Hi, I'd like you to take on a hand-held, single-channel pipette with one fixed volume, 25 µL, drawn into a disposable tip. It's for diagnostic labs that dispense the same dose hundreds of times a shift. Delivered volume has to be within 1%, repeating to 0.3%. The lab needs to trim it by at least 1.5 µL either way, in steps no bigger than 0.3 µL, without taking it apart. At least 10 µL of extra air should clear the last drop.

It takes our standard 2 to 200 µL tip: the nose is 4.75 mm across its end and widens 0.07 mm per mm for 10 mm. The tip seats 7 mm up, has a 6.4 to 7.4 mm collar and can grip with 10 N. It must be pushed at least 2 mm to come off. Thumb travel stays under 17 mm in all. Thumb force stays under 6 N to measure, 12 N to clear the drop and 30 N to shed the tip. Fitting a tip shouldn't take over 20 N. A fumble can put 70 N on either end. It must suit either hand, weigh under 100 g and fit a 270 x 55 x 35 mm steriliser cassette. It's wiped with 70% ethanol, steamed whole at 121 °C for 20 minutes, and opened without tools for rinsing and greasing. The top edges get knocked on hood sashes all day. Yellow marks the tip size, and our 6 x 2 mm radio disc has to be on board and readable.

We'll make about 20,000 a year, counting sister volumes on the same tools, and it should cost us under €20 to build. We're a plastics moulder with a small metal shop. Don't count on a bore closer than 0.03 mm straight from a mould, and we have no welding kit, just hand assembly at a bench.

# The design

**What the dose asks of bore and stroke**

Volume is bore area times stroke, so the bore settles thumb travel, trim step and nose strength together. Blow-out is half a dose, and shedding the tip takes 8.5 mm.

| Bore | Stroke | Total thumb travel | Result |
|---|---|---|---|
| 2.0 mm | 7.96 mm | 7.96 + 3.98 + 8.5 = 20.4 mm | over 17 mm |
| **2.82 mm** | 4 mm | 4 + 2 + 8.5 = 14.5 mm | taken |
| 4.0 mm | 1.99 mm | 11.5 mm | only 0.375 mm of wall at the nose's end; a 0.04 mm trim step is 0.5 µL |

At 2.82 mm the area is 6.25 mm², so 4 mm sweeps 25.0 µL and 2 mm more gives 12.5 µL of clearing air. One percent of the dose is 0.04 mm of stroke.

**Layout: one axis, one button**

| Question | Taken | Alternative | Why it loses |
|---|---|---|---|
| Shedding the tip | same button, third stage | separate ejector key | more pieces and tools against the €20 aim; it would need less air under the piston |
| Nose | sprung, gives 2 mm | rigid | tip force is then whatever the user pushes |
| Seal | moving cap on a moulded piston | fixed ring on a ground steel piston | grinding adds cost |
| Drive housing | moulded PPS | turned steel | about 7.5 cm³, so some 59 g against 12 g; the mass limit goes |

The 270 mm cassette leaves room for everything in line: 98 mm of lower part below the grip, then the handle, then the button. The body is symmetrical about the plane through the finger hook, so either hand works.

**Three stages felt by the thumb**

A 4 mm steel rod carries two collars with a spring caged between them. After 4 mm the lower collar lands on the adjuster. The rod then slides on through it against the caged spring, which is the step the thumb feels. After 6 mm the rod's lower clip meets the ejector carrier.

Spring rates follow Gd⁴/8D³n, with G = 70 GPa:

- Piston spring: 0.137 N/mm x 24 mm = 3.3 N at rest.
- Return spring: 0.061 x 6.6 = 0.4 N.
- Blow-out spring: 0.16 x 28 = 4.5 N.
- Ejector spring: 0.1375 x 27.5 = 3.8 N.

With about 0.2 N for a greased seal, the thumb feels 4.7 N at the first stop and 10 N at the end of blow-out. The sleeve meets the tip after 12 mm, where the springs give 16.7 N. A 10 N tip makes that 27 N.

**Getting the tip on and off**

The cone spring (9.9 N) and piston spring (3.3 N) hold the nose out. It yields at 13.2 N and reaches about 16 N after 2 mm.

The sleeve rests 6 mm above the tip's collar, leaving bare cone in view. Its 8.5 mm travel therefore pushes the tip 2.5 mm.

**Holding 1%, and trimming it**

One percent of volume is 0.014 mm of bore, closer than our moulds hold. Draft is worse: 0.6° over the seal's 16.5 mm range changes the radius by 0.17 mm, more than the lip's 0.12 mm of squeeze. So the barrel is moulded small and reamed to H7, at most +0.010 mm.

Two threaded stops set the stroke. The upper one, M17 x 0.75, is set by weighing and then thread-locked. The lower one is the user's adjuster: M12 x 1 with 25 clicks a turn, so 0.04 mm or 0.25 µL a click. Eight ticks each way show in a window. A pin turns it through a plugged port. A 10.6 N spring between the two keeps both threads on one flank.

**Opening it for rinsing**

The lower part slides in a reamed socket and latches by two hooks on spring arms. With the button held down, the sleeve pulls off. A ring pushed up 3 mm then bends the arms in, and the springs push the lower part out. The piston mount unclips by a pinch.

**Materials and processes**

Twenty thousand a year pays for moulds. Which of them the sister volumes can share is still to be worked out. Everything must bear 121 °C steam.

| Pieces | Material | Process and what it asks |
|---|---|---|
| Handle, top cover, colour cap, release ring | PP | moulded; draft, snaps instead of welds |
| Ejector sleeve | PP medical | moulded on one tapered core |
| Guide tube, coupling, calibration screw, carrier, spring seat | PPS-GF40 | moulded; coupling socket reamed |
| Button, adjuster, stop collars, piston, piston mount | PEI | moulded; button tapped |
| Cylinder | PVDF | moulded, bore reamed; no parting line on the cone |
| Window | PC | polished mould |
| Edge guard | stainless 304, 0.4 mm | blanked, drawn, pierced, polished |
| Stroke rod | stainless 303 | turned from bar |
| Piston seal; two port plugs | EPDM; silicone | pressed in moulds |
| Six springs | stainless spring steel 301 | coiled |

Cost decides the tube's threads. The coupling's M14 and the adjuster's M12 share a 1 mm lead, so one core unscrews from both.

Bought: two DIN 6799 3.2 clips and the radio disc.

**Order at the bench**

1. Build rod, clips, collars and blow-out spring; fit them into the guide tube with adjuster, backlash spring, calibration screw, return spring, button and cap.
2. Put the radio disc and this drive into the handle from above, then the carrier and its spring from below.
3. Load the coupling with cone spring and seat, and screw it into the tube with thread lock. It clamps the handle's ledge.
4. Fold the guard onto the cover and snap both on.
5. Build the lower part, latch it, push on the sleeve, and fit the window.
6. Weigh, set and lock the upper stop, then fit the plugs.

**Check against the brief**

| Target | Verdict |
|---|---|
| 25 µL within 1%, repeat 0.3% | swept volume 25.0 µL; missed if the air warms by one degree in a draw (3.9%); delivery to be tested by weighing |
| Trim ≥1.5 µL, steps ≤0.3 µL | met: 2 µL each way, 0.25 µL steps; it takes a pin, and the port's plug must be drawn first |
| Clearing air ≥10 µL | met: 12.5 µL, and (2 - 0.32) x 6.25 = 10.5 µL with the dose trimmed up by 2 µL |
| Standard nose; tip pushed ≥2 mm | met: 4.75 mm, 0.07 taper; 2.5 mm |
| Travel under 17 mm | met: 14.5 mm |
| Thumb 6 / 12 / 30 N | met with a greased seal: 4.7 / 10 / 27 N; with a dry one the first is missed and the second has no margin left |
| Tip on ≤20 N | met: about 16 N, within the nose's 2 mm |
| 70 N on either end | along the axis the handle's ledge holds by calculation: 70 N / 40 mm x 2.8 mm / 0.67 mm² = about 7 MPa, between its slots, against some 30 MPa for PP; the slim nose's buckling and a slanting fall to be worked out, then tested |
| Either hand | met |
| Under 100 g | about 84 g estimated; to be weighed |
| 270 x 55 x 35 mm | met: 241 x 47 x 29 mm |
| Steam and ethanol | materials suit, save PC, which steam embrittles; repeated cycles to be tested, above all the PC window (PPSU if it fails) and the loaded latch hooks, whose creep needs a sum first |
| Opens without tools | met |
| Edge knocks | steel guard round the head; to be tested |
| Hundreds of doses a shift | not shown; spring fatigue to be calculated, wear of seal and stops to be tested by cycling |
| Yellow mark | met by the cap |
| Radio disc | housed; reading range beside the steel guard to be tested |
| Under €20 | not costed yet, and has to be before release; served by one button, moulded threads and a moulded piston |

Weak spots, of which I accept only the socket's play; the others stay open:

- A dry seal adds about 2 N, which breaks the 6 N limit and uses up the 12 N one. It must be greased after rinsing, or the lip's squeeze must come down.
- Past 2 mm the nose is solid and no longer limits the push. Your tips must prove to seat before that, or the give must grow.
- The socket's 0.1 mm play over 22 mm lets the nose's end move about 0.5 mm each way.
- Ejecting with the same button needs long bore below the seal, which moves down 16.5 mm with the nose's give. It starts 18 mm up, so it stays 1.5 mm inside the nose, over 112 µL of air; a start at 26 mm would hold 162 µL and cost 4.6% a degree. A 200 µL tip holds another 175 µL above the dose. One degree of warming during a draw shifts the two by 287/293 = 0.98 µL, or 3.9%, so a hand-warmed nose matters. A separate ejector key would cut the seal's range to 8 mm, yet with the same 1.5 mm to spare still leave (9.5 x 6.25 + 175) / 293 = 0.80 µL a degree, or 3.2%. So the instructions ask for pipette, tips and liquid at one temperature. Before the moulds are ordered, weighing with a hand-warmed pipette must show 1% and 0.3%. Those allow only 0.26 and 0.08 °C in a draw, so the real warming must be calculated too. If it's more, the air needs shielding from the hand, or a smaller tip, which we'd have to ask you for.

design.py (build123d, millimetres) builds the pieces and their assembly, and ends with product, the parts list, where each made piece names the folder of its shop programs. Its other words: bodies: what moves as one, the first standing still; joins: how the copies of a body hold; joints: a tree, each at 0 in the pose drawn; holds_by: the pair that keeps a setting, or hand, or load; loose: taken away before the rest moves; stops: copies that meet at the end of a range; followers: pushed along until they touch; springs: their two ends; order: each copy with the way it comes from, and how far; show: about six seconds of the product at work; stands: false if it is held, hung or bolted down; seat: steadied by a rider; limbs: a latch, tab or flap that bends as part of its piece; yearly: how many are made in a year; spec: the ratings, loads, sizes and flows of such a product; tolerances: datums, sizes and fits that matter, by piece.

FILE: design.py
"""Fixed-volume 25 µL pipette. One button measures, blows out and ejects. Z is the axis, the finger hook points to -X."""
from functools import cache
from math import acos, cos, radians, sin, tan

from build123d import *


DRAFT = 0.6
SLOPE = tan(radians(DRAFT))
UP = (Align.CENTER, Align.CENTER, Align.MIN)

# Travels: 4 mm in a 2.82 bore sweep 25 µL
STROKE, BLOW_OUT, EJECT, CONE_GIVE, UNLATCH = 4, 2, 8.5, 2, 3
TRAVEL = STROKE + BLOW_OUT + EJECT
BORE_D = 2.82
LATCH_PLAY = 0.3  # how far a snap can go past its catch
GATE_FLAT, GATE_NOTCH = 0.4, 0.9  # sink a gate's stub below a face that slides, and one that bears

# Heights above the cone's end
Z_SLEEVE, Z_HANDLE, Z_BUTTON, Z_CAP = 13, 98, 220, 236.5
Z_FIELD, Z_WINDOW, Z_PLUGS = 107, 175, (186, 201)  # in the handle's back
Z_WELL, Z_RING, Z_RAMP, Z_BARB, Z_MOUTH, Z_HOOK, Z_HOOP = 84, 87, 97.8, 100.6, 101, 104, 113
Z_ROD, Z_LEDGE, Z_PIN, Z_SEAT, Z_THREAD, Z_MOUNT, Z_ROOF = 118.5, 119, 121, 124, 130, 135, 137.5
Z_CARRIER, Z_ADJUSTER, Z_STOP, Z_JOURNAL, Z_FINGER, Z_SCREW, Z_BUSH, Z_BOSS = 159, 160, 170, 182, 186, 190, 208, 229
WEB, CLIP_T, CAGE = 2, 0.6, 23  # floors and flanges, E-clip, blow-out cage between the clips
Z_TUBE_TOP, Z_COLLAR = Z_BUSH + WEB, Z_STOP + STROKE
Z_TOP_STOP = Z_COLLAR + CAGE + CLIP_T

# Handle: rows are height above its foot, reach to the front, reach to the back, and half width
GRIP = [(0, 12.1, 12.1, 12.1), (7, 12.6, 12.6, 12.6), (15, 12.9, 12.9, 12.9), (28, 13.1, 13.1, 13.1), (44, 13.4, 13.4, 13.2),
        (60, 13.8, 13.8, 13.3), (74, 14.1, 14.1, 13.4), (85, 14.3, 14.2, 13.5), (92, 14.2, 14.3, 13.5), (98, 13.3, 14.4, 13.5),
        (103, 12.5, 14.5, 13.5), (107, 12.8, 14.6, 13.5), (110.5, 14.3, 14.6, 13.5), (113, 17.2, 14.7, 13.5), (115, 21.5, 14.7, 13.5)]
RIPPLES, RIPPLE_TOP, RIPPLE_PITCH, RIPPLE_R, RIPPLE_SWEEP = 7, 90, 8, 4, 14.2
RIPPLE_FLOOR, RIPPLE_STEP = 13.6, 0.12  # the top ripple's floor from the axis; each next one lies a step further in
ROOM_R, MOUTH_R, RIB_T, RIB_H = 10.1, 11.1, 1.6, 18  # above and below the ledge
LUG_X, LUG_Y, LUG_W, LUG_H, CATCH_W, CATCH_Z = -0.5, 11.75, 10, 4.2, 6.6, 2.1  # the cover's snaps, above the seam
WINDOW_W, WINDOW_H, FIELD_W, FIELD_H = 10, 6, 12, 8
WINDOW_R = 13.2
PLUG_HEAD_D, PLUG_HEAD_H = 5.5, 1
PORT_D, PLUG_D, PLUG_L, PLUG_X = 3.6, 4, 5, 9.25
TAG_D, TAG_H, TAG_X, POCKET_R, POCKET_H = 6, 2, -23, 3.1, 5

# Head: outlines are radius of the back, radius of the nose, x of the nose's centre
CHIN, SEAM, CROWN, FLANK_R, BACK_X = (14.1, 8.8, -21), (14.4, 10, -22.3), (12.6, 9.6, -22), 70, 0.9
Z_CHIN, Z_SEAM, Z_CROWN, SEAM_TILT, CROWN_TILT, CHIN_CAMBER = 212, 216.7, 224.7, 8.7, 3, 200
GUARD_T, GUARD_R, GUARD_RIM, TAB_W, TAB_L = 0.4, 2.8, 3.8, 4, 1.9
SEAM_PLANE = Plane.XY.rotated((0, SEAM_TILT, 0))
CROWN_PLANE = Plane(Pos(Z=Z_CROWN - Z_SEAM) * Rot(Y=CROWN_TILT))
BUTTON_R, CAP_R, CAP_H = 7.5, 7.3, 4.6
NECK_R, NECK_H, BEAD, BUSH_R = 6.2, 3, 0.3, 9.2

# Drive
ROD_D, ROD_THREAD, ROD_THREAD_L, GROOVE_D, GROOVE_W, RELIEF_D, RELIEF_W = 4, 3, 8, 3.2, 0.65, 2.3, 1.2
COUPLING_D, ADJUSTER_D, PITCH, THREAD_L = 14, 12, 1, 8  # M14 x 1 and M12 x 1: one lead, for one unscrewing core
Z_SHANK = Z_THREAD - PITCH  # the coupling's plain shank ends below the guide tube's thread
SCREW_D, SCREW_PITCH, SCREW_L, NUT_L = 17, 0.75, 8.5, 9
TICKS, CLICKS = 8, 25  # ticks each way, and clicks a turn; each is 0.04 mm, 0.25 µL
TICK_ANGLE = 360 / CLICKS
TRIM_DOWN, TRIM_UP = 0.4, 0.6  # the adjuster's way to its stops; the scale spans 0.32 each way
Z_CHAMBER, Z_NUT = Z_ADJUSTER + THREAD_L - TRIM_DOWN, Z_SCREW - 1
NOTCH_R, NOTCH_DEPTH, FINGER_W, FINGER_ANGLE = 7, 0.3, 2.2, 6 * TICK_ANGLE
FINGER_X = NOTCH_R * cos(radians(FINGER_ANGLE))
FOOT_R, TUBE_R, CHAMBER_R, KEY_W, POST_R, COLLAR_R, COLLAR_T = 8.3, 9.6, 7.8, 2, 3.85, 5.3, 1.5
PRONG_W, PRONG_IN, PRONG_R, SLOT_W, HOOP_R, HOOP_H = 5, 8.3, 9.7, 5.6, 10.7, 2.5
TONGUE_R, BARB_R, BARB_RAMP = 9.4, 9.87, 40  # the ramp lets the sleeve pull off at about 9 N
SOCKET_R, FLANGE_R, SEAT_W, SEAT_T, SEAT_DROP = 7.9, 8.1, 11, 1.5, 1

# Lower part
CONE_D, CONE_TAPER, CONE_L = 4.75, 0.07, 10  # tip cone 200, for 2 to 200 µL tips
SOCKET_D, SOCKET_PLAY, BARREL_BORE_R = 11.1, 0.1, 4.5  # the barrel slides in the coupling's reamed socket
BARREL_R = (SOCKET_D - SOCKET_PLAY) / 2
HOOK_R, ARM_W, ARM_ROOT, ARM_TOP, GAP, PIN_W, PIN_H = 6.25, 4.5, 87.5, 106.2, 1, 3.2, 1.5
HOOK_RAKE, RING_RAMP = 5, 40  # load draws the hooks outward; the arms push the release ring back
Z_SEAL, SEAL_H, SEAL_NECK_R, STEM_R, PISTON_HEAD, HEAD_R, GUIDE_L = 18, 5, 0.65, 1.3, 2.5, 4.1, 14.5  # the seal starts low, for little air, and stays 1.5 mm inside the nose
LIP_R = BORE_D / 2 + 0.12  # the seal's lip, before the bore bends it in
BORE_L = 33  # the reamed length

# Springs: wire, outer diameter (to EN 15800 grade 1), active coils, free length, lower seat, upper seat
SPRINGS = {"Piston spring": (0.5, 6, 24, 56, Z_WELL, Z_ROD - PISTON_HEAD),
           "Cone spring": (0.8, 10, 3.5, 19.5, Z_SEAT + SEAT_T, Z_ROOF),
           "Ejector spring": (0.55, 9.2, 9, 45, Z_ROOF + WEB, Z_CARRIER - WEB),
           "Blow-out spring": (0.6, 10.2, 8, 48, Z_COLLAR + COLLAR_T, Z_COLLAR + CAGE - COLLAR_T),
           "Backlash spring": (1, 13.9, 3, 16, Z_SCREW - TRIM_UP, Z_TOP_STOP),
           "Return spring": (0.6, 10.2, 21, 42, Z_TOP_STOP + WEB, Z_CAP - 1.5)}


def profile(*points, rounds=()):
    """A half section (radius, height) to revolve; rounds are (index of a point, radius)."""
    with BuildSketch(Plane.XZ) as section:
        Polygon(*points, align=None)
        for k, radius in rounds:
            fillet(section.vertices().sort_by_distance((*points[k], 0))[0], radius)
    return section.sketch


def turned(*points, x=0):
    """That half section, turned about an upright axis at x."""
    with BuildPart() as body:
        revolve(profile(*points), Axis.Z)
    return Pos(X=x) * body.part


def pair(width, *points):
    """Two opposite strips, on +X and -X, of a turned section."""
    with BuildPart() as strips:
        revolve(profile(*points), Axis.Z)
        Box(50, width, 500, mode=Mode.INTERSECT)
    return strips.part


def outline(plane, size, inset=0.0):
    """The head in plan: a round back and a round nose, joined by two flank arcs."""
    back_r, nose_r, nose_x = size
    span, a, b = BACK_X - nose_x, FLANK_R - back_r, FLANK_R - nose_r
    turn = acos((a * a + span * span - b * b) / (2 * a * span))
    centre = Vector(BACK_X - a * cos(turn), -a * sin(turn))
    p, q = (centre + (Vector(x, 0) - centre).normalized() * (FLANK_R - inset) for x in (BACK_X, nose_x))
    with BuildSketch(plane) as plan:
        with BuildLine():
            ThreePointArc(p, (BACK_X + back_r - inset, 0), (p.X, -p.Y))
            RadiusArc((p.X, -p.Y), (q.X, -q.Y), FLANK_R - inset)
            ThreePointArc((q.X, -q.Y), (nose_x - nose_r + inset, 0), q)
            RadiusArc(q, p, FLANK_R - inset)
        make_face()
    return plan.sketch


@cache
def hood(inset=0.0, play=0.0):
    """The head above the seam, with its origin in the seam. Play narrows its sides only."""
    with BuildPart() as body:
        loft([outline(SEAM_PLANE, SEAM, inset + play), outline(CROWN_PLANE.offset(-inset), CROWN, inset + play)], ruled=True)
        fillet(body.faces().sort_by(Axis.Z)[-1].edges(), max(GUARD_R - inset, 0.6))
    return body.part


@cache
def chin(inset=0.0):
    """The head below the seam, with its origin in the seam."""
    with BuildPart() as body:
        loft([outline(Plane.XY.offset(Z_CHIN - Z_SEAM + inset), CHIN, inset), outline(SEAM_PLANE, SEAM, inset)], ruled=True)
        if not inset:
            with Locations((0, 0, Z_CHIN - Z_SEAM + CHIN_CAMBER + 0.05)):
                Cylinder(CHIN_CAMBER, 100, rotation=(90, 90, 0), mode=Mode.INTERSECT)
            fillet(body.faces().sort_by(Axis.Z)[0].edges(), 1.8)
    return body.part


def room_r(z):
    return ROOM_R + (z - Z_LEDGE) * SLOPE


def tube_r(z):
    return TUBE_R + (z - Z_CHAMBER) * SLOPE


def chamber_r(z):
    return CHAMBER_R + (z - Z_CHAMBER) * SLOPE


def window_prism(width, height, taper=0.0):
    """A rounded rectangle that runs out of the handle's back, and narrows inward by the taper."""
    with BuildPart() as prism:
        with BuildSketch(Plane.YZ.offset(16)):
            RectangleRounded(width, height, height / 4)
        extrude(amount=-10, taper=taper)
    return prism.part


@cache
def handle_skin():
    with BuildPart() as skin:
        for z, front, back, half in GRIP:
            with BuildSketch(Plane(origin=((back - front) / 2, 0, z))):
                Ellipse((back + front) / 2 + 0.01, half)
        loft()
        add(Pos(Z=Z_SEAM - Z_HANDLE) * chin())
        for k in range(RIPPLES):
            with Locations((RIPPLE_SWEEP - RIPPLE_FLOOR + k * RIPPLE_STEP, 0, RIPPLE_TOP - k * RIPPLE_PITCH)):
                Torus(RIPPLE_SWEEP + RIPPLE_R, RIPPLE_R, mode=Mode.SUBTRACT)
        split(bisect_by=Plane.YZ.offset(chin().bounding_box().min.X + 0.4))  # flat for the gate
    return skin.part


@cache
def handle_rooms():
    """What the upper and the lower core take out of the handle"""
    ledge, seam, floor = Z_LEDGE - Z_HANDLE, Z_SEAM - Z_HANDLE, Z_CHIN + WEB - Z_HANDLE
    with BuildPart() as upper:
        revolve(profile((0, ledge), (ROOM_R, ledge), (room_r(Z_CROWN), Z_CROWN - Z_HANDLE), (0, Z_CROWN - Z_HANDLE)), Axis.Z)
        add(Pos(Z=seam) * split(chin(WEB), Plane.YZ.offset(-6), Keep.BOTTOM, mode=Mode.PRIVATE))
        for z, reach in ((floor - 9, 6), (floor - 4, 9.2), (floor + 0.5, 14.5)):  # cores the root of the hook
            with BuildSketch(Plane(origin=(-4, 0, z))):
                Ellipse(reach, 3.9 + reach * 0.4)
        loft(ruled=True)
        with BuildSketch(Plane.XY.offset(ledge)):  # four ribs centre the guide tube, and two take its key
            with PolarLocations(FOOT_R + 2.03, 4, 45):
                Rectangle(4, RIB_T)
            with Locations((FOOT_R + 2.03, 0)), GridLocations(0, KEY_W + RIB_T + 0.1, 1, 2):
                Rectangle(4, RIB_T)
        extrude(amount=RIB_H, taper=DRAFT, mode=Mode.SUBTRACT)
        r = POCKET_R
        add(turned((r, floor), (r + 1.1, floor), (r + 1, floor + POCKET_H), (r + POCKET_H * SLOPE, floor + POCKET_H), x=TAG_X), mode=Mode.SUBTRACT)
        with Locations(Pos(Z=seam) * SEAM_PLANE.location):  # notches for the guard's tabs
            Box(80, TAB_W + 0.6, 2 * GUARD_T + 0.2)
    with BuildPart() as lower:
        under, r, reach = ledge - WEB, COUPLING_D / 2 + 0.1, PRONG_R + 0.3
        Cone(MOUTH_R, MOUTH_R - under * SLOPE, under, align=UP)
        Cone(r + ledge * SLOPE, r, ledge, align=UP)
        add(pair(SLOT_W, (0, under), (reach, under), (reach, ledge), (0, ledge)), rotation=(0, 0, 90))  # slots for the prongs
    return upper.part, lower.part


@cache
def handle_lugs():
    """Two eyes that stand up inside the guard, for the cover's hooks"""
    with BuildPart() as lugs:
        with Locations((LUG_X, 0, -1)):
            Box(LUG_W, 40, LUG_H + 1, align=UP)
            Box(CATCH_W + 0.4, 40, CATCH_Z + 1, align=UP, mode=Mode.SUBTRACT)
        with BuildSketch(Plane.XY.offset(-1)):
            Rectangle(20, 2 * LUG_Y - 0.1)
        extrude(amount=LUG_H + 1, taper=-1, mode=Mode.SUBTRACT)
        add(hood(GUARD_T + 0.1), mode=Mode.INTERSECT)
    return Pos(Z=Z_SEAM - Z_HANDLE) * lugs.part


@cache
def handle_ports():
    """Window, plug holes and marking field in the handle's back."""
    field = Z_FIELD - Z_HANDLE
    with BuildPart() as ports:
        add(Pos(Z=field) * window_prism(FIELD_W, FIELD_H))
        add(turned((0, field - 5), (12.1, field - 5), (12.65, field + 5), (0, field + 5)), mode=Mode.SUBTRACT)
        add(Pos(Z=Z_WINDOW - Z_HANDLE) * window_prism(WINDOW_W, WINDOW_H, 1))
        for z in Z_PLUGS:
            with Locations(Pos(PLUG_X, 0, z - Z_HANDLE) * Rot(Y=90)):
                Cylinder(PORT_D / 2, PLUG_L, align=UP)
                with Locations((0, 0, PLUG_L - PLUG_HEAD_H)):
                    Cylinder(PLUG_HEAD_D / 2 + 0.05, 3, align=UP)
    return ports.part


def make_handle():
    with BuildPart() as handle:
        add(handle_skin())
        for cut in (*handle_rooms(), handle_ports()):
            add(cut, mode=Mode.SUBTRACT)
        add(handle_lugs())
    return handle.part


def guard_band():
    with BuildPart() as band:
        add(hood())
        add(hood(GUARD_T), mode=Mode.SUBTRACT)
        extrude(outline(CROWN_PLANE.offset(-1), CROWN, GUARD_RIM), 2, dir=(0, 0, 1), mode=Mode.SUBTRACT)
    return band.part


def make_edge_guard():
    with BuildPart() as guard:
        extrude(outline(SEAM_PLANE, SEAM), GUARD_T, dir=-SEAM_PLANE.z_dir)  # two tabs, folded under the cover
        extrude(outline(SEAM_PLANE, SEAM, TAB_L), GUARD_T, dir=-SEAM_PLANE.z_dir, mode=Mode.SUBTRACT)
        Box(80, TAB_W, 30, mode=Mode.INTERSECT)
        add(guard_band())
    return guard.part


def make_top_cover():
    foot, tag, top = Z_BUSH + 0.5 - Z_SEAM, Z_CHIN + WEB + TAG_H + 0.2 - Z_SEAM, Z_CROWN - Z_SEAM
    with BuildPart() as cover:
        add(hood(GUARD_T + 0.01, 0.14))
        extrude(outline(CROWN_PLANE.offset(-1), CROWN, GUARD_RIM + 0.1), 1, dir=(0, 0, 1))
        add(hood(WEB), mode=Mode.SUBTRACT)
        split(bisect_by=Plane.YZ.offset(hood().bounding_box().min.X + 0.9))  # flat for the gate
        with Locations((LUG_X, 0, -2)):  # the skirt gives way to the handle's lugs
            Box(LUG_W + 0.4, 40, top - WEB + 2, align=UP, mode=Mode.SUBTRACT)
        with BuildSketch(Plane.YZ.offset(LUG_X)):  # two hooks, whose sloped catches draw the cover down and let it be prised off
            y = LUG_Y - 0.1
            Polygon((y - 1.15, 0.2), (y, 0.2), (y + 0.6, CATCH_Z - 0.6), (y + 0.6, CATCH_Z - 0.25), (y - 0.2, CATCH_Z + 0.2), (y - 0.2, top - WEB + 0.4),
                    (y - 1.45, top - WEB + 0.4), align=None)
            mirror(about=Plane.YZ)
        extrude(amount=CATCH_W / 2, both=True)
        # the button's bush, centred in the guide tube, and a post that is pressed into the tag's pocket and holds the nose down
        revolve(profile((0, foot), (BUSH_R - 0.3, foot), (BUSH_R, foot + 0.4), (BUSH_R + 0.17, top - 1.2), (0, top - 1.2)), Axis.Z)
        r = POCKET_R + 0.065
        add(turned((r - 1.1, tag), (r - 0.25, tag), (r, tag + 0.5), (r + 0.08, top), (r - 1.22, top), x=TAG_X))
        revolve(profile((0, foot), (BUTTON_R + 0.38, foot), (BUTTON_R + 0.2, top + 1), (0, top + 1)), Axis.Z, mode=Mode.SUBTRACT)
    return cover.part


def make_button():
    h, boss = Z_CAP - Z_BUTTON, Z_BOSS - Z_BUTTON
    top, groove = h + NECK_H, NECK_R - BEAD - 0.1
    with BuildPart() as button:
        revolve(profile((6, 0), (BUTTON_R, 0), (BUTTON_R - h * SLOPE, h), (groove, h), (groove, h + 1.3), (NECK_R, h + 1.3),
                        (NECK_R, h + 1.9), (groove, top), (ROD_THREAD / 2, top), (ROD_THREAD / 2, boss), (3, boss), (3.1, top - 1.5),
                        (4.4, top - 1.5), (4.45, h - 1.5), (5.8, h - 1.5), rounds=[(11, 0.35), (12, 0.35), (14, 0.6)]), Axis.Z)
    return button.part


def make_colour_cap():
    edge = (CAP_R - 0.1, CAP_H - 0.45)
    with BuildPart() as cap:
        with BuildSketch(Plane.XZ) as section:
            with BuildLine():
                Polyline((0, CAP_H), (0, NECK_H), (NECK_R - 0.02, NECK_H), (NECK_R, 1.1), (NECK_R - BEAD, 1.1), (NECK_R - BEAD, 0.7), (NECK_R + 0.05, 0), (CAP_R, 0), edge)
                TangentArc((0, CAP_H), edge, tangent=(1, 0))
            make_face()
            fillet(section.vertices().sort_by_distance((*edge, 0))[0], 1.2)
            fillet(section.vertices().sort_by_distance((NECK_R, NECK_H, 0))[0], 0.5)
        revolve(axis=Axis.Z)
    return cap.part


def make_window():  # over the adjuster's scale; it fills its tapered opening and stands on the guide tube
    wall, edge = room_r(Z_WINDOW) - LATCH_PLAY / 2, WINDOW_H / 2
    with BuildPart() as window:
        add(window_prism(WINDOW_W, WINDOW_H, 1))
        with BuildPart():  # two barbs snap behind the handle's wall
            add(pair(WINDOW_W / 2, (wall - 0.9, 0.2 - edge), (wall - 0.25, -edge - 0.2), (wall - 0.03, -edge - 0.2), (wall + 0.03, edge + 0.2), (wall - 0.25, edge + 0.2), (wall - 0.9, edge - 0.2)))
            split(bisect_by=Plane.YZ)
        with Locations((BACK_X, 0)):
            Cylinder(WINDOW_R, 20, mode=Mode.INTERSECT)
        Cone(tube_r(Z_WINDOW - 10), tube_r(Z_WINDOW + 10), 20, mode=Mode.SUBTRACT)
        with BuildPart(mode=Mode.SUBTRACT):
            add(window_prism(WINDOW_W - 2.6, WINDOW_H - 2.6, -1))
            with Locations((BACK_X, 0)):
                Cylinder(WINDOW_R - 1.4, 20, mode=Mode.INTERSECT)
    return window.part


def make_plug():  # seals a port, and is pierced with a pin to draw it
    r, neck = PLUG_D / 2, PLUG_L - PLUG_HEAD_H
    with BuildPart() as plug:
        revolve(profile((0, 0), (r - 0.5, 0), (r + 0.2, 1.2), (r, 1.5), (r, neck), (PLUG_HEAD_D / 2, neck), (PLUG_HEAD_D / 2, PLUG_L), (0, PLUG_L), rounds=[(6, 0.4)]), Axis.Z)
    return plug.part


def guide_tube_bore():
    """It narrows from the foot to the adjuster's thread, and widens from there to the top."""
    low, slot, floor, high, bush = (z - Z_LEDGE for z in (Z_THREAD, Z_CARRIER, Z_CHAMBER, Z_NUT, Z_BUSH))
    c, a, s, end = COUPLING_D / 2, ADJUSTER_D / 2, SCREW_D / 2, Z_ROOF + WEB + 1 - Z_LEDGE
    return turned((0, 0), (c + 0.18, 0), (c + 0.06, low), (c, low), (c, end), (c - 0.6, end), (a + 0.18, slot), (a, slot), (a, floor), (CHAMBER_R, floor),
                  (chamber_r(Z_NUT), high), (s, high), (s, high + NUT_L), (s + 0.06, high + NUT_L), (s + 0.24, bush),
                  (BUSH_R + 0.12, bush), (BUSH_R + 0.15, bush + WEB), (0, bush + WEB))


def click_fingers():
    """The gaps that free two opposite fingers in the guide tube's wall, and their noses."""
    floor = Z_CHAMBER - Z_LEDGE
    with BuildPart() as gaps:
        with BuildSketch(Plane.XZ):
            with Locations((FINGER_X, floor)):
                Rectangle(FINGER_W + 2 * GAP, Z_FINGER - Z_CHAMBER, align=UP[1:])
            with Locations((FINGER_X, floor + GAP)):
                Rectangle(FINGER_W, Z_FINGER - Z_CHAMBER, align=UP[1:], mode=Mode.SUBTRACT)
        extrude(amount=12, both=True)
    with BuildPart() as noses:
        with Locations(*[Rot(Z=s * FINGER_ANGLE) * Pos(NOTCH_R, 0, floor + GAP) * Rot(Z=-45) for s in (1, -1)]):
            Box(1.3, 1.3, 2.8, align=Align.MIN)
        revolve(profile((0, floor), (NOTCH_R + 0.07, floor), (NOTCH_R + 0.07, floor + 2.8), (CHAMBER_R + 0.2, floor + 3.9), (0, floor + 4.5)), Axis.Z, mode=Mode.SUBTRACT)
    return gaps.part, noses.part


def make_guide_tube():  # stands on the handle's ledge, drawn down by the coupling's thread
    floor, top, window = Z_CHAMBER - Z_LEDGE, Z_TUBE_TOP - Z_LEDGE, Z_WINDOW - Z_LEDGE
    flange, (gaps, noses) = room_r(Z_BUSH) - 0.1, click_fingers()
    with BuildPart() as tube:
        revolve(profile((0, 0), (FOOT_R - 0.3, 0), (FOOT_R, 0.5), (FOOT_R + (floor - 4) * SLOPE, floor - 4), (tube_r(Z_CHAMBER - 1), floor - 1),
                        (tube_r(Z_BUSH), top - WEB), (flange - 0.04, top - WEB), (flange, top), (0, top)), Axis.Z)
        with BuildSketch():  # key
            with Locations((FOOT_R, 0)):
                Rectangle(1.3, KEY_W)
        extrude(amount=floor - 1, taper=-DRAFT)
        add(guide_tube_bore(), mode=Mode.SUBTRACT)
        Box(SLOT_W, 30, Z_CARRIER - Z_LEDGE, align=UP, mode=Mode.SUBTRACT)  # slots for the carrier, whose upper stop is their end
        add(gaps, mode=Mode.SUBTRACT)
        add(noses)
        with BuildSketch(Plane.YZ):  # ports; the window's has a pointer close over the scale
            with Locations((0, window)):
                RectangleRounded(WINDOW_W - 2, WINDOW_H - 1, 1.2)
            with Locations((0, window - WINDOW_H / 2)):
                Trapezoid(2.5, 2, 61, align=UP[1:], mode=Mode.SUBTRACT)
            with Locations(*[(0, z - Z_LEDGE) for z in Z_PLUGS]):
                Circle(PORT_D / 2 + 0.5)
        extrude(amount=12, mode=Mode.SUBTRACT)
    return tube.part


def flutes(r, low, top):
    """Notches round a ring, for the pin that turns it."""
    with BuildPart() as notches:
        with Locations((0, 0, low)), PolarLocations(r, CLICKS):
            Cone(0.55, 0.63, top - low, align=UP)
    return notches.part


def make_adjuster():  # from below: thread, click notches, scale, journal, and one flute for each click
    stop, scale, band, top = (z - Z_ADJUSTER for z in (Z_STOP, Z_WINDOW - WINDOW_H / 2, Z_JOURNAL, Z_SCREW - TRIM_UP))
    r, crest, journal = ADJUSTER_D / 2, NOTCH_R + NOTCH_DEPTH, chamber_r(Z_JOURNAL) - 0.08
    with BuildPart() as adjuster:
        revolve(profile((4.1, 0), (r - 0.5, 0), (r, 0.5), (r, THREAD_L), (crest - 0.03, THREAD_L), (crest + 0.03, scale), (7.55, scale), (7.65, band - 3),
                        (journal - 0.04, band - 2.5), (journal, band), (7.68, band), (7.6, top), (5.86, top), (5.65, stop), (4, stop), rounds=[(13, 0.3)]), Axis.Z)
        add(flutes(7.65, band, top), mode=Mode.SUBTRACT)
        with BuildSketch(Plane.XY.offset(THREAD_L)):
            with PolarLocations(NOTCH_R + 0.5, CLICKS):
                RegularPolygon(0.5, 4)
        extrude(amount=3.5, taper=DRAFT, mode=Mode.SUBTRACT)
        for k in range(-TICKS, TICKS + 1):
            with BuildSketch(Plane(Rot(Z=k * TICK_ANGLE) * Pos(crest + 0.45, 0, scale))):
                RegularPolygon(0.4, 4)
            extrude(amount=3 if k % 4 else 4 if k else 5.5, taper=DRAFT, mode=Mode.SUBTRACT)
    return adjuster.part


def make_calibration_screw():  # set by weighing, then sealed with thread lock
    r, stop, top = SCREW_D / 2, Z_TOP_STOP - Z_SCREW, Z_PLUGS[1] + 2 - Z_SCREW
    with BuildPart() as screw:
        revolve(profile((7.16, 0), (r - 0.4, 0), (r, 0.4), (r, SCREW_L), (7.9, SCREW_L), (7.84, top), (6, top), (5.9, stop + WEB),
                        (ROD_D / 2 + 0.12, stop + WEB), (ROD_D / 2 + 0.1, stop), (7.08, stop), rounds=[(7, 0.6)]), Axis.Z)
        add(flutes(7.9, stop + WEB, top), mode=Mode.SUBTRACT)
    return screw.part


GROOVES = (Z_COLLAR - CLIP_T - Z_ROD, Z_TOP_STOP - GROOVE_W - Z_ROD)  # lower walls, for E-clips DIN 6799 3.2
ROD_SHOULDER = Z_BOSS - Z_ROD


def make_stroke_rod():
    with BuildPart() as rod:
        Cylinder(ROD_D / 2, ROD_SHOULDER, align=UP)
        with Locations((0, 0, ROD_SHOULDER)):
            Cylinder(ROD_THREAD / 2, ROD_THREAD_L, align=UP)
        ends = rod.edges().filter_by(GeomType.CIRCLE).sort_by(Axis.Z)
        chamfer([ends[0], ends[-1]], 0.4)
        for z, d, w in (*[(z, GROOVE_D, GROOVE_W) for z in GROOVES], (ROD_SHOULDER, RELIEF_D, RELIEF_W)):
            revolve(profile((d / 2, z), (ROD_D, z), (ROD_D, z + w), (d / 2, z + w)), Axis.Z, mode=Mode.SUBTRACT)
    return rod.part


def make_stop_collar():
    r = ROD_D / 2 + 0.1
    with BuildPart() as collar:
        revolve(profile((r, 0), (COLLAR_R, 0), (COLLAR_R - 0.03, COLLAR_T), (4.35, COLLAR_T), (4.1, COLLAR_T + 3), (r + 0.05, COLLAR_T + 3)), Axis.Z)
    return collar.part


def barb_ramp(r):
    """The height at that radius of the cone on which the sleeve hangs."""
    return Z_BARB + (BARB_R - r) / tan(radians(BARB_RAMP))


def make_ejector_carrier():  # its hoop pushes the sleeve's rim, and two barbed tongues hold the sleeve against it
    hoop, barb, r = Z_HOOP - Z_CARRIER, Z_BARB - Z_CARRIER, ROD_D / 2 + 0.15
    foot, nose = barb - 1.9, Z_COLLAR - CLIP_T - STROKE - BLOW_OUT - Z_CARRIER
    with BuildPart() as carrier:
        add(pair(PRONG_W, (0, 0), (0, foot), (TONGUE_R - 0.15, foot), (BARB_R, barb - 0.3), (BARB_R, barb), (TONGUE_R, barb_ramp(TONGUE_R) - Z_CARRIER),
                 (TONGUE_R + 0.15, hoop), (PRONG_R, hoop), (PRONG_R, 0)), rotation=(0, 0, 90))
        with BuildSketch(Plane.YZ):
            Polygon((0, foot), (PRONG_IN + 0.17, foot), (PRONG_IN, hoop + HOOP_H), (PRONG_IN, -WEB), (0, -WEB), align=None)
            mirror(about=Plane.YZ)
        extrude(amount=PRONG_W, both=True, mode=Mode.SUBTRACT)
        revolve(profile((8.65, hoop), (HOOP_R, hoop), (HOOP_R, hoop + HOOP_H - 0.5), (HOOP_R - 0.4, hoop + HOOP_H), (8.6, hoop + HOOP_H)), Axis.Z)
        revolve(profile((0, -WEB - 1.5), (POST_R - 0.1, -WEB - 1.5), (POST_R, -WEB), (5, -WEB), (5, 0), (3.45, 0), (3.35, nose), (0, nose)), Axis.Z)
        revolve(profile((0, -2 * WEB), (r, -2 * WEB), (r + 0.13, nose), (0, nose)), Axis.Z, mode=Mode.SUBTRACT)
        Box(30, 2 * (HOOP_R - GATE_FLAT), 200, mode=Mode.INTERSECT)
    return carrier.part


def make_spring_seat():  # lies across the coupling's upper window, and brings the cone spring's force onto the cylinder's rim
    r = COUPLING_D / 2 - 0.15
    with BuildPart() as seat:
        revolve(profile((BARREL_BORE_R + 0.05, 0), (r, 0), (r - 0.1, SEAT_T), (BARREL_BORE_R - 0.15, SEAT_T)), Axis.Z)
        Box(2 * (r - GATE_FLAT), SEAT_W, 10, mode=Mode.INTERSECT)
    return seat.part


def coupling_bore(reamed):
    mouth, seat, roof, r = Z_MOUTH - Z_LEDGE, Z_SEAT - Z_LEDGE, Z_ROOF - Z_LEDGE, SOCKET_D / 2
    socket = [(r, mouth + 0.6), (r, seat), (r - (seat - mouth) * SLOPE, seat)] if reamed else [(r - 0.02, mouth + 0.6)]
    return turned((0, mouth), (r + 0.4, mouth), *socket, (r - (roof - mouth) * SLOPE, roof), (0, roof))


def cross_window(width, floor, top, rake):
    """A window through both sides of the coupling. Its floor falls outward from the bore by the rake."""
    r, half = SOCKET_D / 2, width / 2
    with BuildPart() as window:
        with BuildSketch(Plane.XY.offset(floor - 1)):
            Polygon((0, 0), (9, 0), (9, 9), (3, 9), (3, half + 0.05), (0, half), align=None)
            mirror(about=Plane.XZ)
            mirror(about=Plane.YZ)
        extrude(amount=top - floor + 1)
        revolve(profile((0, floor), (r, floor), (r + 3, floor - 3 * tan(radians(rake))), (r + 3, top), (0, top)), Axis.Z, mode=Mode.INTERSECT)
    return window.part


def make_coupling(reamed=True):  # the cylinder's socket; screwed into the guide tube with thread lock, it clamps the handle's ledge
    mouth, hook, seat, roof, post = (z - Z_LEDGE for z in (Z_MOUTH, Z_HOOK, Z_SEAT, Z_ROOF, Z_CARRIER - WEB - 1.5 - EJECT))
    c, r, top = COUPLING_D / 2, ROD_D / 2 + 0.1, roof + WEB
    with BuildPart() as coupling:
        revolve(profile((r, mouth), (SOCKET_R - 0.3, mouth), (SOCKET_R, mouth + WEB), (SOCKET_R, -WEB - 4), (FLANGE_R, -WEB - 2), (FLANGE_R, -WEB),
                        (c - 0.04, -WEB), (c - 0.04, Z_SHANK - Z_LEDGE), (c, Z_SHANK - Z_LEDGE), (c, top - 0.6), (c - 0.6, top),
                        (POST_R, top), (POST_R - 0.15, post), (r + 0.1, post), (r, roof)), Axis.Z)
        add(coupling_bore(reamed), mode=Mode.SUBTRACT)
        # the lower window is wider than the hooks reach, so that they latch at any angle; the upper one's roof ends the cone's give
        add(cross_window(2 * HOOK_R + 0.3, hook, ARM_TOP + CONE_GIVE + LATCH_PLAY - Z_LEDGE, HOOK_RAKE), mode=Mode.SUBTRACT)
        add(cross_window(SEAT_W + 0.3, seat - SEAT_DROP, seat + SEAT_T + CONE_GIVE, DRAFT), mode=Mode.SUBTRACT)
        add(pair(2, (6.8, mouth), (9, mouth), (9, mouth + WEB), (6.85, mouth + WEB)), rotation=(0, 0, 90), mode=Mode.SUBTRACT)  # for a peg spanner
        Box(30, 2 * (FLANGE_R - GATE_FLAT), 200, mode=Mode.INTERSECT)
    return coupling.part


def make_ejector_sleeve():  # pushes on at any angle and pulls off: the carrier's barbs lie in a groove all round its skirt
    top, bead, groove = Z_HOOP - Z_SLEEVE, TONGUE_R + 0.05, BARB_R + 0.03
    ramp = [(r, barb_ramp(r) - Z_SLEEVE) for r in (bead, groove)]
    with BuildPart() as sleeve:
        revolve(profile((2.87, 0), (3.45, 0), (4.6, 67.5), (10.35, 71.5), (10.65, Z_BARB - Z_SLEEVE - 1), (10.78, top), (10.05, top), (9.8, top - 1), *ramp,
                        (groove, Z_BARB - Z_SLEEVE - 0.6), (9.3, Z_BARB - Z_SLEEVE - 2.2), (9.15, 72.4), (3.7, 68.3),
                        rounds=[(1, 0.2), (2, 3), (3, 2), (12, 0.8), (13, 3)]), Axis.Z)
        with Locations((HOOP_R, 0, top)):  # sinks the gate
            Box(4, 3, 2 * GATE_NOTCH, mode=Mode.SUBTRACT)
    return sleeve.part


def cylinder_bore():
    return turned((0, 0), (BORE_D / 2, 0), (BORE_D / 2, BORE_L), (1.75, BORE_L + 2), (2.3, Z_WELL), (3.15, Z_WELL), (3.2, Z_RING - 1),
                  (BARREL_BORE_R - 0.35, Z_RING), (BARREL_BORE_R, Z_SEAT), (0, Z_SEAT))


def make_cylinder():
    r, cone_top, back = BARREL_R, (CONE_D + CONE_TAPER * CONE_L) / 2, BARREL_R - 0.5
    ramp, rake = (HOOK_R - r) / tan(radians(RING_RAMP)), (HOOK_R - SOCKET_D / 2) * tan(radians(HOOK_RAKE))
    with BuildPart() as cylinder:
        revolve(profile((0, 0), (CONE_D / 2, 0), (cone_top, CONE_L), (3.48, Z_WELL - 1.5), (r + 0.9, Z_RING - 1.5), (r + 0.9, Z_RING), (r, Z_RING),
                        (r, Z_SEAT - 0.8), (r - 0.35, Z_SEAT), (0, Z_SEAT), rounds=[(1, 0.6)]), Axis.Z)
        add(cylinder_bore(), mode=Mode.SUBTRACT)
        with BuildSketch(Plane.YZ):  # frees two latch arms, opens eyes for the mount's pins, and flats the barrel along its parting lines
            with Locations((0, ARM_ROOT)):
                Rectangle(ARM_W + 2 * GAP, ARM_TOP + GAP - ARM_ROOT, align=UP[1:])
                Rectangle(ARM_W, ARM_TOP - ARM_ROOT, align=UP[1:], mode=Mode.SUBTRACT)
            with Locations((0, Z_PIN - PIN_H - LATCH_PLAY)):
                Rectangle(PIN_W + 0.3, PIN_H + LATCH_PLAY, align=UP[1:])
            with Locations((0, Z_RING)), GridLocations(2 * r + 0.84, 0, 2, 1):
                Rectangle(1, Z_SEAT - Z_RING, align=UP[1:])
        extrude(amount=10, both=True, mode=Mode.SUBTRACT)
        # on each arm a steep ramp that ends in the release ring's stop, and a hook
        add(pair(ARM_W, (back, Z_RAMP - ramp), (r, Z_RAMP - ramp), (HOOK_R, Z_RAMP), (HOOK_R + 0.5, Z_RAMP), (HOOK_R + 0.5, Z_RAMP + 0.4), (r, Z_RAMP + 1.1), (back, Z_RAMP + 1.1)))
        add(pair(ARM_W, (back, Z_HOOK), (r, Z_HOOK), (HOOK_R, Z_HOOK - rake), (HOOK_R, Z_HOOK + 0.4), (r, ARM_TOP), (back, ARM_TOP)))
    return cylinder.part


def make_release_ring():  # the step in its bore presses the arms' ramps, and its rim stops on the coupling
    step, h, r = Z_RAMP - UNLATCH - Z_RING, Z_MOUTH - UNLATCH - Z_RING, BARREL_R + 0.1
    with BuildPart() as ring:
        revolve(profile((r + 0.1, 0), (8.1, 0), (8.08, 1.5), (7.87, 1.7), (7.75, h), (HOOK_R + 0.65, h), (HOOK_R + 0.6, step), (r, step)), Axis.Z)
    return ring.part


def seal_barb(top, grip=0.0):
    """The half section of the piston's end, from its shoulder down."""
    r = SEAL_NECK_R - grip
    return (r, top), (r, top - 1), (r + 0.25, top - 1), (r + 0.25, top - 1.3), (r - 0.2, top - 2 + grip), (0, top - 2 + grip)


def make_piston():  # its chamfered head runs in the barrel, always below the mount, and four ribs guide its spring
    head, shoulder, guide = -PISTON_HEAD, Z_SEAL + SEAL_H - Z_ROD, -PISTON_HEAD - GUIDE_L
    slim = BORE_L + TRAVEL + CONE_GIVE + 1 - Z_ROD
    with BuildPart() as piston:
        revolve(profile((0, 0), (HEAD_R - 0.3, 0), (HEAD_R, -0.5), (HEAD_R, head + 0.5), (HEAD_R - 0.3, head), (1.5, head), (1.5, slim + 1), (STEM_R, slim),
                        (STEM_R, shoulder), *seal_barb(shoulder)), Axis.Z)
        for turn in (0, 90):
            add(pair(1.2, (0, head), (2.35, head), (2.35, guide + 1.5), (1.4, guide), (0, guide)), rotation=(0, 0, turn))
        Box(2 * HEAD_R - 0.3, 20, 200, mode=Mode.INTERSECT)  # flats for the gate and the parting line
    return piston.part


def make_piston_seal():  # a closed cap on the piston's barb, so that no air passes inside it, with a hollow lip that bends
    with BuildPart() as seal:
        revolve(profile((0, 1.7), (0.3, 1.7), (1.05, 0), (1.38, 0), (LIP_R, 0.15), (LIP_R, 0.4), (STEM_R, 0.9), (STEM_R, SEAL_H), *seal_barb(SEAL_H, 0.04)), Axis.Z)
    return seal.part


def mount_skin():
    foot, top, r = Z_PIN - PIN_H - Z_SEAT, Z_MOUNT - Z_SEAT, BARREL_BORE_R - 0.12
    return turned((0, foot), (r, foot), (r - 0.18, 0), (3.6, top - 1.5), (0, top - 1.5))


def make_piston_mount():  # four legs stand above the barrel; a pinch on the two with pins frees it
    pin, top, r = Z_PIN - Z_SEAT, Z_MOUNT - Z_SEAT, BARREL_BORE_R
    foot, roof = pin - PIN_H, top - 1.5
    with BuildPart() as mount:
        add(mount_skin())
        add(pair(PIN_W + 1, (0, foot), (r - 0.1, foot), (r + 0.55, pin - 0.5), (r + 0.55, pin), (0, pin)))
        with BuildSketch(Plane.XY.offset(foot)):
            Rectangle(12, PIN_W)
            Rectangle(PIN_W - 0.8, 12)
        extrude(amount=roof - foot, taper=-DRAFT, mode=Mode.INTERSECT)
        revolve(profile((0, foot), (3.35, foot), (3.2, 0), (2.5, roof), (0, roof)), Axis.Z, mode=Mode.SUBTRACT)
        revolve(profile((2.3, roof), (3.6, roof), (3.45, top), (2.7, top), (2.32, top - 0.6)), Axis.Z)
    return mount.part


def make_spring(name):
    wire, outer, _, _, low, high = SPRINGS[name]
    with BuildPart() as spring:
        Cylinder(outer / 2, high - low, align=UP)
        Cylinder(outer / 2 - wire, high - low, align=UP, mode=Mode.SUBTRACT)
    return spring.part


def make_clip():
    with BuildPart() as clip:
        with BuildSketch():
            Circle(3.5)
            Circle(GROOVE_D / 2, mode=Mode.SUBTRACT)
            with Locations((2.5, 0)):
                Rectangle(5, 2.7, mode=Mode.SUBTRACT)
        extrude(amount=CLIP_T)
    return clip.part


def make_tag():
    with BuildPart() as tag:
        Cylinder(TAG_D / 2, TAG_H, align=UP)
    return tag.part


def sprung(name):
    return Pos(Z=SPRINGS[name][4]) * make_spring(name)

if __name__ == "__main__":
    plug, collar, clip = make_plug(), make_stop_collar(), make_clip()
    assembly = Compound(children=[
        Pos(Z=Z_HANDLE) * make_handle(),  # Handle-1
        Pos(Z=Z_SEAM) * make_edge_guard(),  # Edge guard-1
        Pos(Z=Z_SEAM) * make_top_cover(),  # Top cover-1
        Pos(Z=Z_BUTTON) * make_button(),  # Button-1
        Pos(Z=Z_CAP) * make_colour_cap(),  # Colour cap-1
        Pos(Z=Z_WINDOW) * make_window(),  # Window-1
        *[Pos(PLUG_X, 0, z) * Rot(Y=90) * plug for z in Z_PLUGS],  # Plug
        Pos(TAG_X, 0, Z_CHIN + WEB) * make_tag(),  # Radio tag-1
        Pos(Z=Z_LEDGE) * make_guide_tube(),  # Guide tube-1
        Pos(Z=Z_ADJUSTER) * make_adjuster(),  # Adjuster-1
        Pos(Z=Z_SCREW) * make_calibration_screw(),  # Calibration screw-1
        Pos(Z=Z_ROD) * make_stroke_rod(),  # Stroke rod-1
        *[Pos(Z=z - CLIP_T) * clip for z in (Z_COLLAR, Z_TOP_STOP)],  # E-clip
        Pos(Z=Z_COLLAR) * collar,  # Stop collar-1
        Pos(Z=Z_COLLAR + CAGE) * Rot(X=180) * collar,  # Stop collar-2
        Pos(Z=Z_CARRIER) * make_ejector_carrier(),  # Ejector carrier-1
        Pos(Z=Z_SEAT) * make_spring_seat(),  # Spring seat-1
        Pos(Z=Z_LEDGE) * make_coupling(),  # Coupling-1
        Pos(Z=Z_SLEEVE) * make_ejector_sleeve(),  # Ejector sleeve-1
        Pos() * make_cylinder(),  # Cylinder-1
        Pos(Z=Z_RING) * make_release_ring(),  # Release ring-1
        Pos(Z=Z_ROD) * make_piston(),  # Piston-1
        Pos(Z=Z_SEAL) * make_piston_seal(),  # Piston seal-1
        Pos(Z=Z_SEAT) * make_piston_mount(),  # Piston mount-1
        sprung("Piston spring"),  # Piston spring-1
        sprung("Cone spring"),  # Cone spring-1
        sprung("Ejector spring"),  # Ejector spring-1
        sprung("Blow-out spring"),  # Blow-out spring-1
        sprung("Backlash spring"),  # Backlash spring-1
        sprung("Return spring"),  # Return spring-1
    ])


def made(name, material, finish, **more):
    return {name: {"folder": name.lower().replace(" ", "_").replace("-", "_"), "material": material, "finish": finish, **more}}


def thread(male, d, pitch, low, high):
    return {"male": male, "d": d, "pitch": pitch, "from": [0, 0, low], "to": [0, 0, high]}


def slide(name, on, way, travel, **more):
    return {"name": name, "type": "slide", "on": on, "moves": name, "at": [0, 0, Z_LEDGE], "axis": [0, 0, way], "range": [0, travel], **more}


def seated(name, lower, upper):
    return {"copy": name + "-1", "from": [lower, [0, 0, SPRINGS[name][4]]], "to": [upper, [0, 0, SPRINGS[name][5]]]}


def put(*copies, way=(0, 0, 1), travel=130):
    return {"put": list(copies), "from": list(way), "travel": travel}


def press(act, start, end, springs, curve):
    return {"act": act, "joint": "button", "from": start, "to": end, "grip": "Colour cap-1", "at": THUMB, "hold": "Handle-1",
            "by": ["Return spring-1", "Piston spring-1", ["Piston seal-1", "Cylinder-1"], *springs], "curve": curve, "source": "worked"}


WHITE, GREY, DARK, AMBER = "#eceff1 plastic", "#8d9097 plastic", "#3c3d40 plastic", "#c9973f plastic"
DOWN, BACK, THUMB = (0, 0, -1), (1, 0, 0), [0, 0, Z_CAP + CAP_H + 0.1]
TRIM_RANGE = [360 * way / PITCH for way in (-TRIM_DOWN, TRIM_UP)]

product = {
    "name": "Fixed-volume pipette, 25 µL",
    "yearly": 20000,
    "stands": False,
    "pieces": {
        **made("Handle", "PP", WHITE),
        **made("Edge guard", "stainless steel 304", "stainless steel", set=True),
        **made("Top cover", "PP", GREY),
        **made("Button", "PEI", WHITE, threads=[thread(False, ROD_THREAD, 0.5, Z_BOSS - Z_BUTTON, Z_CAP + NECK_H - Z_BUTTON)]),
        **made("Colour cap", "PP", "#f2df1d plastic"),
        **made("Window", "PC", "clear"),
        **made("Plug", "silicone", "#d5d7da plastic"),
        **made("Guide tube", "PPS-GF40", DARK, threads=[thread(False, COUPLING_D, PITCH, Z_THREAD - Z_LEDGE, Z_ROOF + WEB + 1 - Z_LEDGE),
                                                       thread(False, ADJUSTER_D, PITCH, Z_CARRIER - Z_LEDGE, Z_CHAMBER - Z_LEDGE),
                                                       thread(False, SCREW_D, SCREW_PITCH, Z_NUT - Z_LEDGE, Z_NUT + NUT_L - Z_LEDGE)]),
        **made("Adjuster", "PEI", WHITE, threads=[thread(True, ADJUSTER_D, PITCH, 0, THREAD_L)]),
        **made("Calibration screw", "PPS-GF40", DARK, threads=[thread(True, SCREW_D, SCREW_PITCH, 0, SCREW_L)]),
        **made("Stroke rod", "stainless steel 303", "stainless steel", threads=[thread(True, ROD_THREAD, 0.5, ROD_SHOULDER + RELIEF_W, ROD_SHOULDER + ROD_THREAD_L)]),
        **made("Stop collar", "PEI", AMBER),
        **made("Ejector carrier", "PPS-GF40", DARK),
        **made("Spring seat", "PPS-GF40", DARK),
        **made("Coupling", "PPS-GF40", DARK, threads=[thread(True, COUPLING_D, PITCH, Z_SHANK - Z_LEDGE, Z_ROOF + WEB - Z_LEDGE)]),
        **made("Ejector sleeve", "PP medical", WHITE),
        **made("Cylinder", "PVDF", WHITE),
        **made("Release ring", "PP", WHITE),
        **made("Piston", "PEI", AMBER),
        **made("Piston seal", "rubber EPDM", "black rubber"),
        **made("Piston mount", "PEI", DARK),
        **{name: made(name, "stainless spring steel 301", "stainless steel")[name] for name in SPRINGS},
        "E-clip": {"bought": "DIN6799 3.2", "material": "stainless steel", "finish": "stainless steel"},
        "Radio tag": {"bought": "passive RFID disc tag 6 x 2, autoclavable", "material": "PPS-GF40", "finish": "black plastic", "grams": 0.1},
    },
    "bodies": {
        "frame": ["Handle-1"],
        "button": ["Button-1", "Colour cap-1", "Stroke rod-1", "E-clip-1", "E-clip-2", "Stop collar-2"],
        "collar": ["Stop collar-1"],
        "ejector": ["Ejector carrier-1", "Ejector sleeve-1"],
        "cone": ["Cylinder-1", "Piston mount-1"],
        "seat": ["Spring seat-1"],
        "piston": ["Piston-1", "Piston seal-1"],
        "ring": ["Release ring-1"],
        "adjuster": ["Adjuster-1"],
        "plug": ["Plug-1"],
    },
    "joins": [["Edge guard-1", "Top cover-1", "stake"],
              ["Top cover-1", "Handle-1", "snap"], ["Colour cap-1", "Button-1", "snap"],
              ["Window-1", "Handle-1", "snap"], ["Plug-2", "Handle-1", "snap"],
              ["Ejector sleeve-1", "Ejector carrier-1", "snap"], ["Piston mount-1", "Cylinder-1", "snap"],
              ["Piston seal-1", "Piston-1", "snap"]],  # stretched over the piston's barb
    "joints": [
        slide("button", "frame", -1, TRAVEL),
        slide("collar", "button", 1, TRAVEL - STROKE),
        slide("ejector", "frame", -1, EJECT),
        slide("cone", "frame", 1, CONE_GIVE, holds_by=["Spring seat-1", "Cylinder-1"]),
        slide("seat", "frame", 1, CONE_GIVE, range=[-SEAT_DROP, CONE_GIVE]),
        slide("piston", "cone", -1, TRAVEL + CONE_GIVE),
        slide("ring", "cone", 1, UNLATCH),
        {"name": "plug", "type": "slide", "on": "frame", "moves": "plug", "at": [PLUG_X, 0, Z_PLUGS[0]], "axis": BACK, "range": [0, 10],
         "loose": True, "holds_by": ["Plug-1", "Handle-1"]},
        {"name": "adjuster", "type": "screw", "on": "frame", "moves": "adjuster", "at": [0, 0, Z_STOP], "axis": [0, 0, 1], "pitch": PITCH,
         "range": TRIM_RANGE, "holds_by": ["Backlash spring-1", "Adjuster-1"]},
    ],
    "limbs": [*[{"name": f"latch {k + 1}", "of": "Cylinder-1", "at": [4.9 * s, 0, ARM_ROOT], "axis": [0, -s, 0], "range": [0, 7],
                 "box": [[min(3 * s, 8 * s), -ARM_W / 2 - 0.4, ARM_ROOT], [max(3 * s, 8 * s), ARM_W / 2 + 0.4, ARM_TOP + 0.4]]} for k, s in enumerate((1, -1))],
              *[{"name": f"click {k + 1}", "of": "Guide tube-1", "at": [FINGER_X, 8.9 * s, Z_FINGER], "axis": [s, 0, 0], "range": [0, 1],
                 "box": [[FINGER_X - FINGER_W / 2 - 0.4, min(6.5 * s, 11 * s), Z_CHAMBER + 0.5 - Z_LEDGE],
                         [FINGER_X + FINGER_W / 2 + 0.4, max(6.5 * s, 11 * s), Z_FINGER - Z_LEDGE]]} for k, s in enumerate((1, -1))]],
    "stops": [{"joint": "button", "at": 0, "between": ["E-clip-2", "Calibration screw-1"]},
              {"joint": "collar", "at": 0, "between": ["Stop collar-1", "E-clip-1"]},
              {"joint": "ejector", "at": 0, "between": ["Ejector carrier-1", "Guide tube-1"]},
              {"joint": "ejector", "at": EJECT, "between": ["Ejector carrier-1", "Coupling-1"]},
              {"joint": "cone", "at": 0, "between": ["latch 1", "Coupling-1"]},
              *[{"joint": "seat", "at": at, "between": ["Spring seat-1", "Coupling-1"]} for at in (-SEAT_DROP, CONE_GIVE)],
              {"joint": "adjuster", "at": TRIM_RANGE[0], "between": ["Adjuster-1", "Guide tube-1"]},
              {"joint": "adjuster", "at": TRIM_RANGE[1], "between": ["Adjuster-1", "Calibration screw-1"]},
              {"joint": "ring", "at": 0, "between": ["Release ring-1", "Cylinder-1"]},
              {"joint": "ring", "at": UNLATCH, "between": ["Release ring-1", "Coupling-1"]}],
    "followers": [{"joint": "collar", "between": ["Stop collar-1", "Adjuster-1"], "toward": -1},
                  {"joint": "ejector", "between": ["Ejector carrier-1", "E-clip-1"], "toward": -1},
                  {"joint": "seat", "between": ["Spring seat-1", "Cylinder-1"], "toward": -1},
                  {"joint": "piston", "between": ["Piston-1", "Stroke rod-1"], "toward": -1},
                  *[{"joint": f"latch {k}", "between": [f"latch {k}", "Release ring-1"], "toward": -1} for k in (1, 2)],
                  *[{"joint": f"click {k}", "between": [f"click {k}", "Adjuster-1"], "toward": -1} for k in (1, 2)]],
    "springs": [seated("Piston spring", "cone", "piston"), seated("Cone spring", "seat", "frame"), seated("Ejector spring", "frame", "ejector"),
                seated("Blow-out spring", "collar", "button"), seated("Backlash spring", "adjuster", "frame"), seated("Return spring", "frame", "button")],
    "order": [
        put("Handle-1"), put("Radio tag-1", travel=15),
        {"group": "plunger", "steps": [put("Stroke rod-1"), put("E-clip-1", way=(-1, 0, 0), travel=8), put("Stop collar-1"), put("Blow-out spring-1"),
                                       put("Stop collar-2"), put("E-clip-2", way=(-1, 0, 0), travel=8)]},
        {"group": "drive", "steps": [put("Guide tube-1"), put("Adjuster-1"), put("@plunger"), put("Backlash spring-1"), put("Calibration screw-1"),
                                     put("Return spring-1"), put("Button-1"), put("Colour cap-1", travel=10)]},
        put("@drive"), put("Ejector carrier-1", way=DOWN), put("Ejector spring-1", way=DOWN),
        {"group": "socket", "steps": [put("Coupling-1"), put("Cone spring-1", way=DOWN, travel=40), put("Spring seat-1", way=BACK, travel=20)]},
        put("@socket", way=DOWN),
        {"group": "head", "steps": [put("Top cover-1"), put("Edge guard-1", travel=20)]},
        put("@head", travel=40),
        {"group": "sealed piston", "steps": [put("Piston-1"), put("Piston seal-1", way=DOWN, travel=6)]},
        {"group": "lower part", "steps": [put("Cylinder-1"), put("Release ring-1", travel=35), put("Piston spring-1", travel=35),
                                          put("@sealed piston", travel=103), put("Piston mount-1", travel=10)]},
        put("@lower part", way=DOWN, travel=25), put("Ejector sleeve-1", way=DOWN), put("Window-1", "Plug-1", "Plug-2", way=BACK, travel=10),
    ],
    "show": [{"move": {"cone": CONE_GIVE}, "seconds": 0.4}, {"move": {"cone": 0}, "seconds": 0.4},
             {"move": {"button": STROKE}, "seconds": 0.8}, {"move": {"button": 0}, "seconds": 1},
             {"move": {"button": STROKE}, "seconds": 0.8}, {"move": {"button": STROKE + BLOW_OUT}, "seconds": 0.7},
             {"move": {"button": TRAVEL}, "seconds": 1}, {"move": {"button": 0}, "seconds": 0.9}],
    "spec": {
        "size": [47, 29, 241],
        "mates": [["Cylinder-1", "tip cone 200"]],
        "wetted": ["Cylinder-1", "Piston-1", "Piston seal-1"],  # by vapour and rinsing only, since the tip holds the sample
        "meets": ["water", "ethanol", "autoclave"], "range_c": [-5, 121],
        "flows": [{"of": "air", "in": [0, 0, 0.5], "out": [0, 0, Z_SEAL - 3], "bore": 1.5}],
        "work": [{"drive": "button", "by": "finger", "out": "ejector", "travel": EJECT, "newtons": 10}],
        "loads": [{"joint": "button", "newtons": 70}, {"on": "Cylinder-1", "newtons": 70, "way": [0, 0, 1], "at": [0, 0, 0]}],
        "acts": [
            {"act": "tip on", "mate": "tip 200", "grip": "Handle-1", "at": [0, -13.3, 160], "by": ["Cone spring-1", "Piston spring-1"],
             "curve": [[0, 0], [6.4, 0.5], [7, 13.2], [9, 16.2]], "source": "worked"},
            press("plunger first stop", 0, STROKE, [], [[0, 3.9], [4, 4.7]]),
            press("plunger return, to draw", STROKE, 0, [], [[4, -4], [0, -3.2]]),
            press("plunger blow-out", STROKE, STROKE + BLOW_OUT, ["Blow-out spring-1"], [[4, 4.7], [4.1, 9.3], [6, 10]]),
            press("tip eject", STROKE + BLOW_OUT, TRAVEL, ["Blow-out spring-1", "Ejector spring-1"],
                  [[6, 10], [6.1, 13.8], [12, 16.7], [12.1, 26.8], [12.7, 17.1], [14.5, 18]]),
        ],
    },
    "tolerances": {"Cylinder": {"features": [{"at": [0, 0, BORE_L / 2], "d": BORE_D, "size": "H7", "ra": 0.4}]},
                   "Coupling": {"features": [{"at": [0, 0, -WEB], "d": SOCKET_D, "size": "H7"}]}},
}
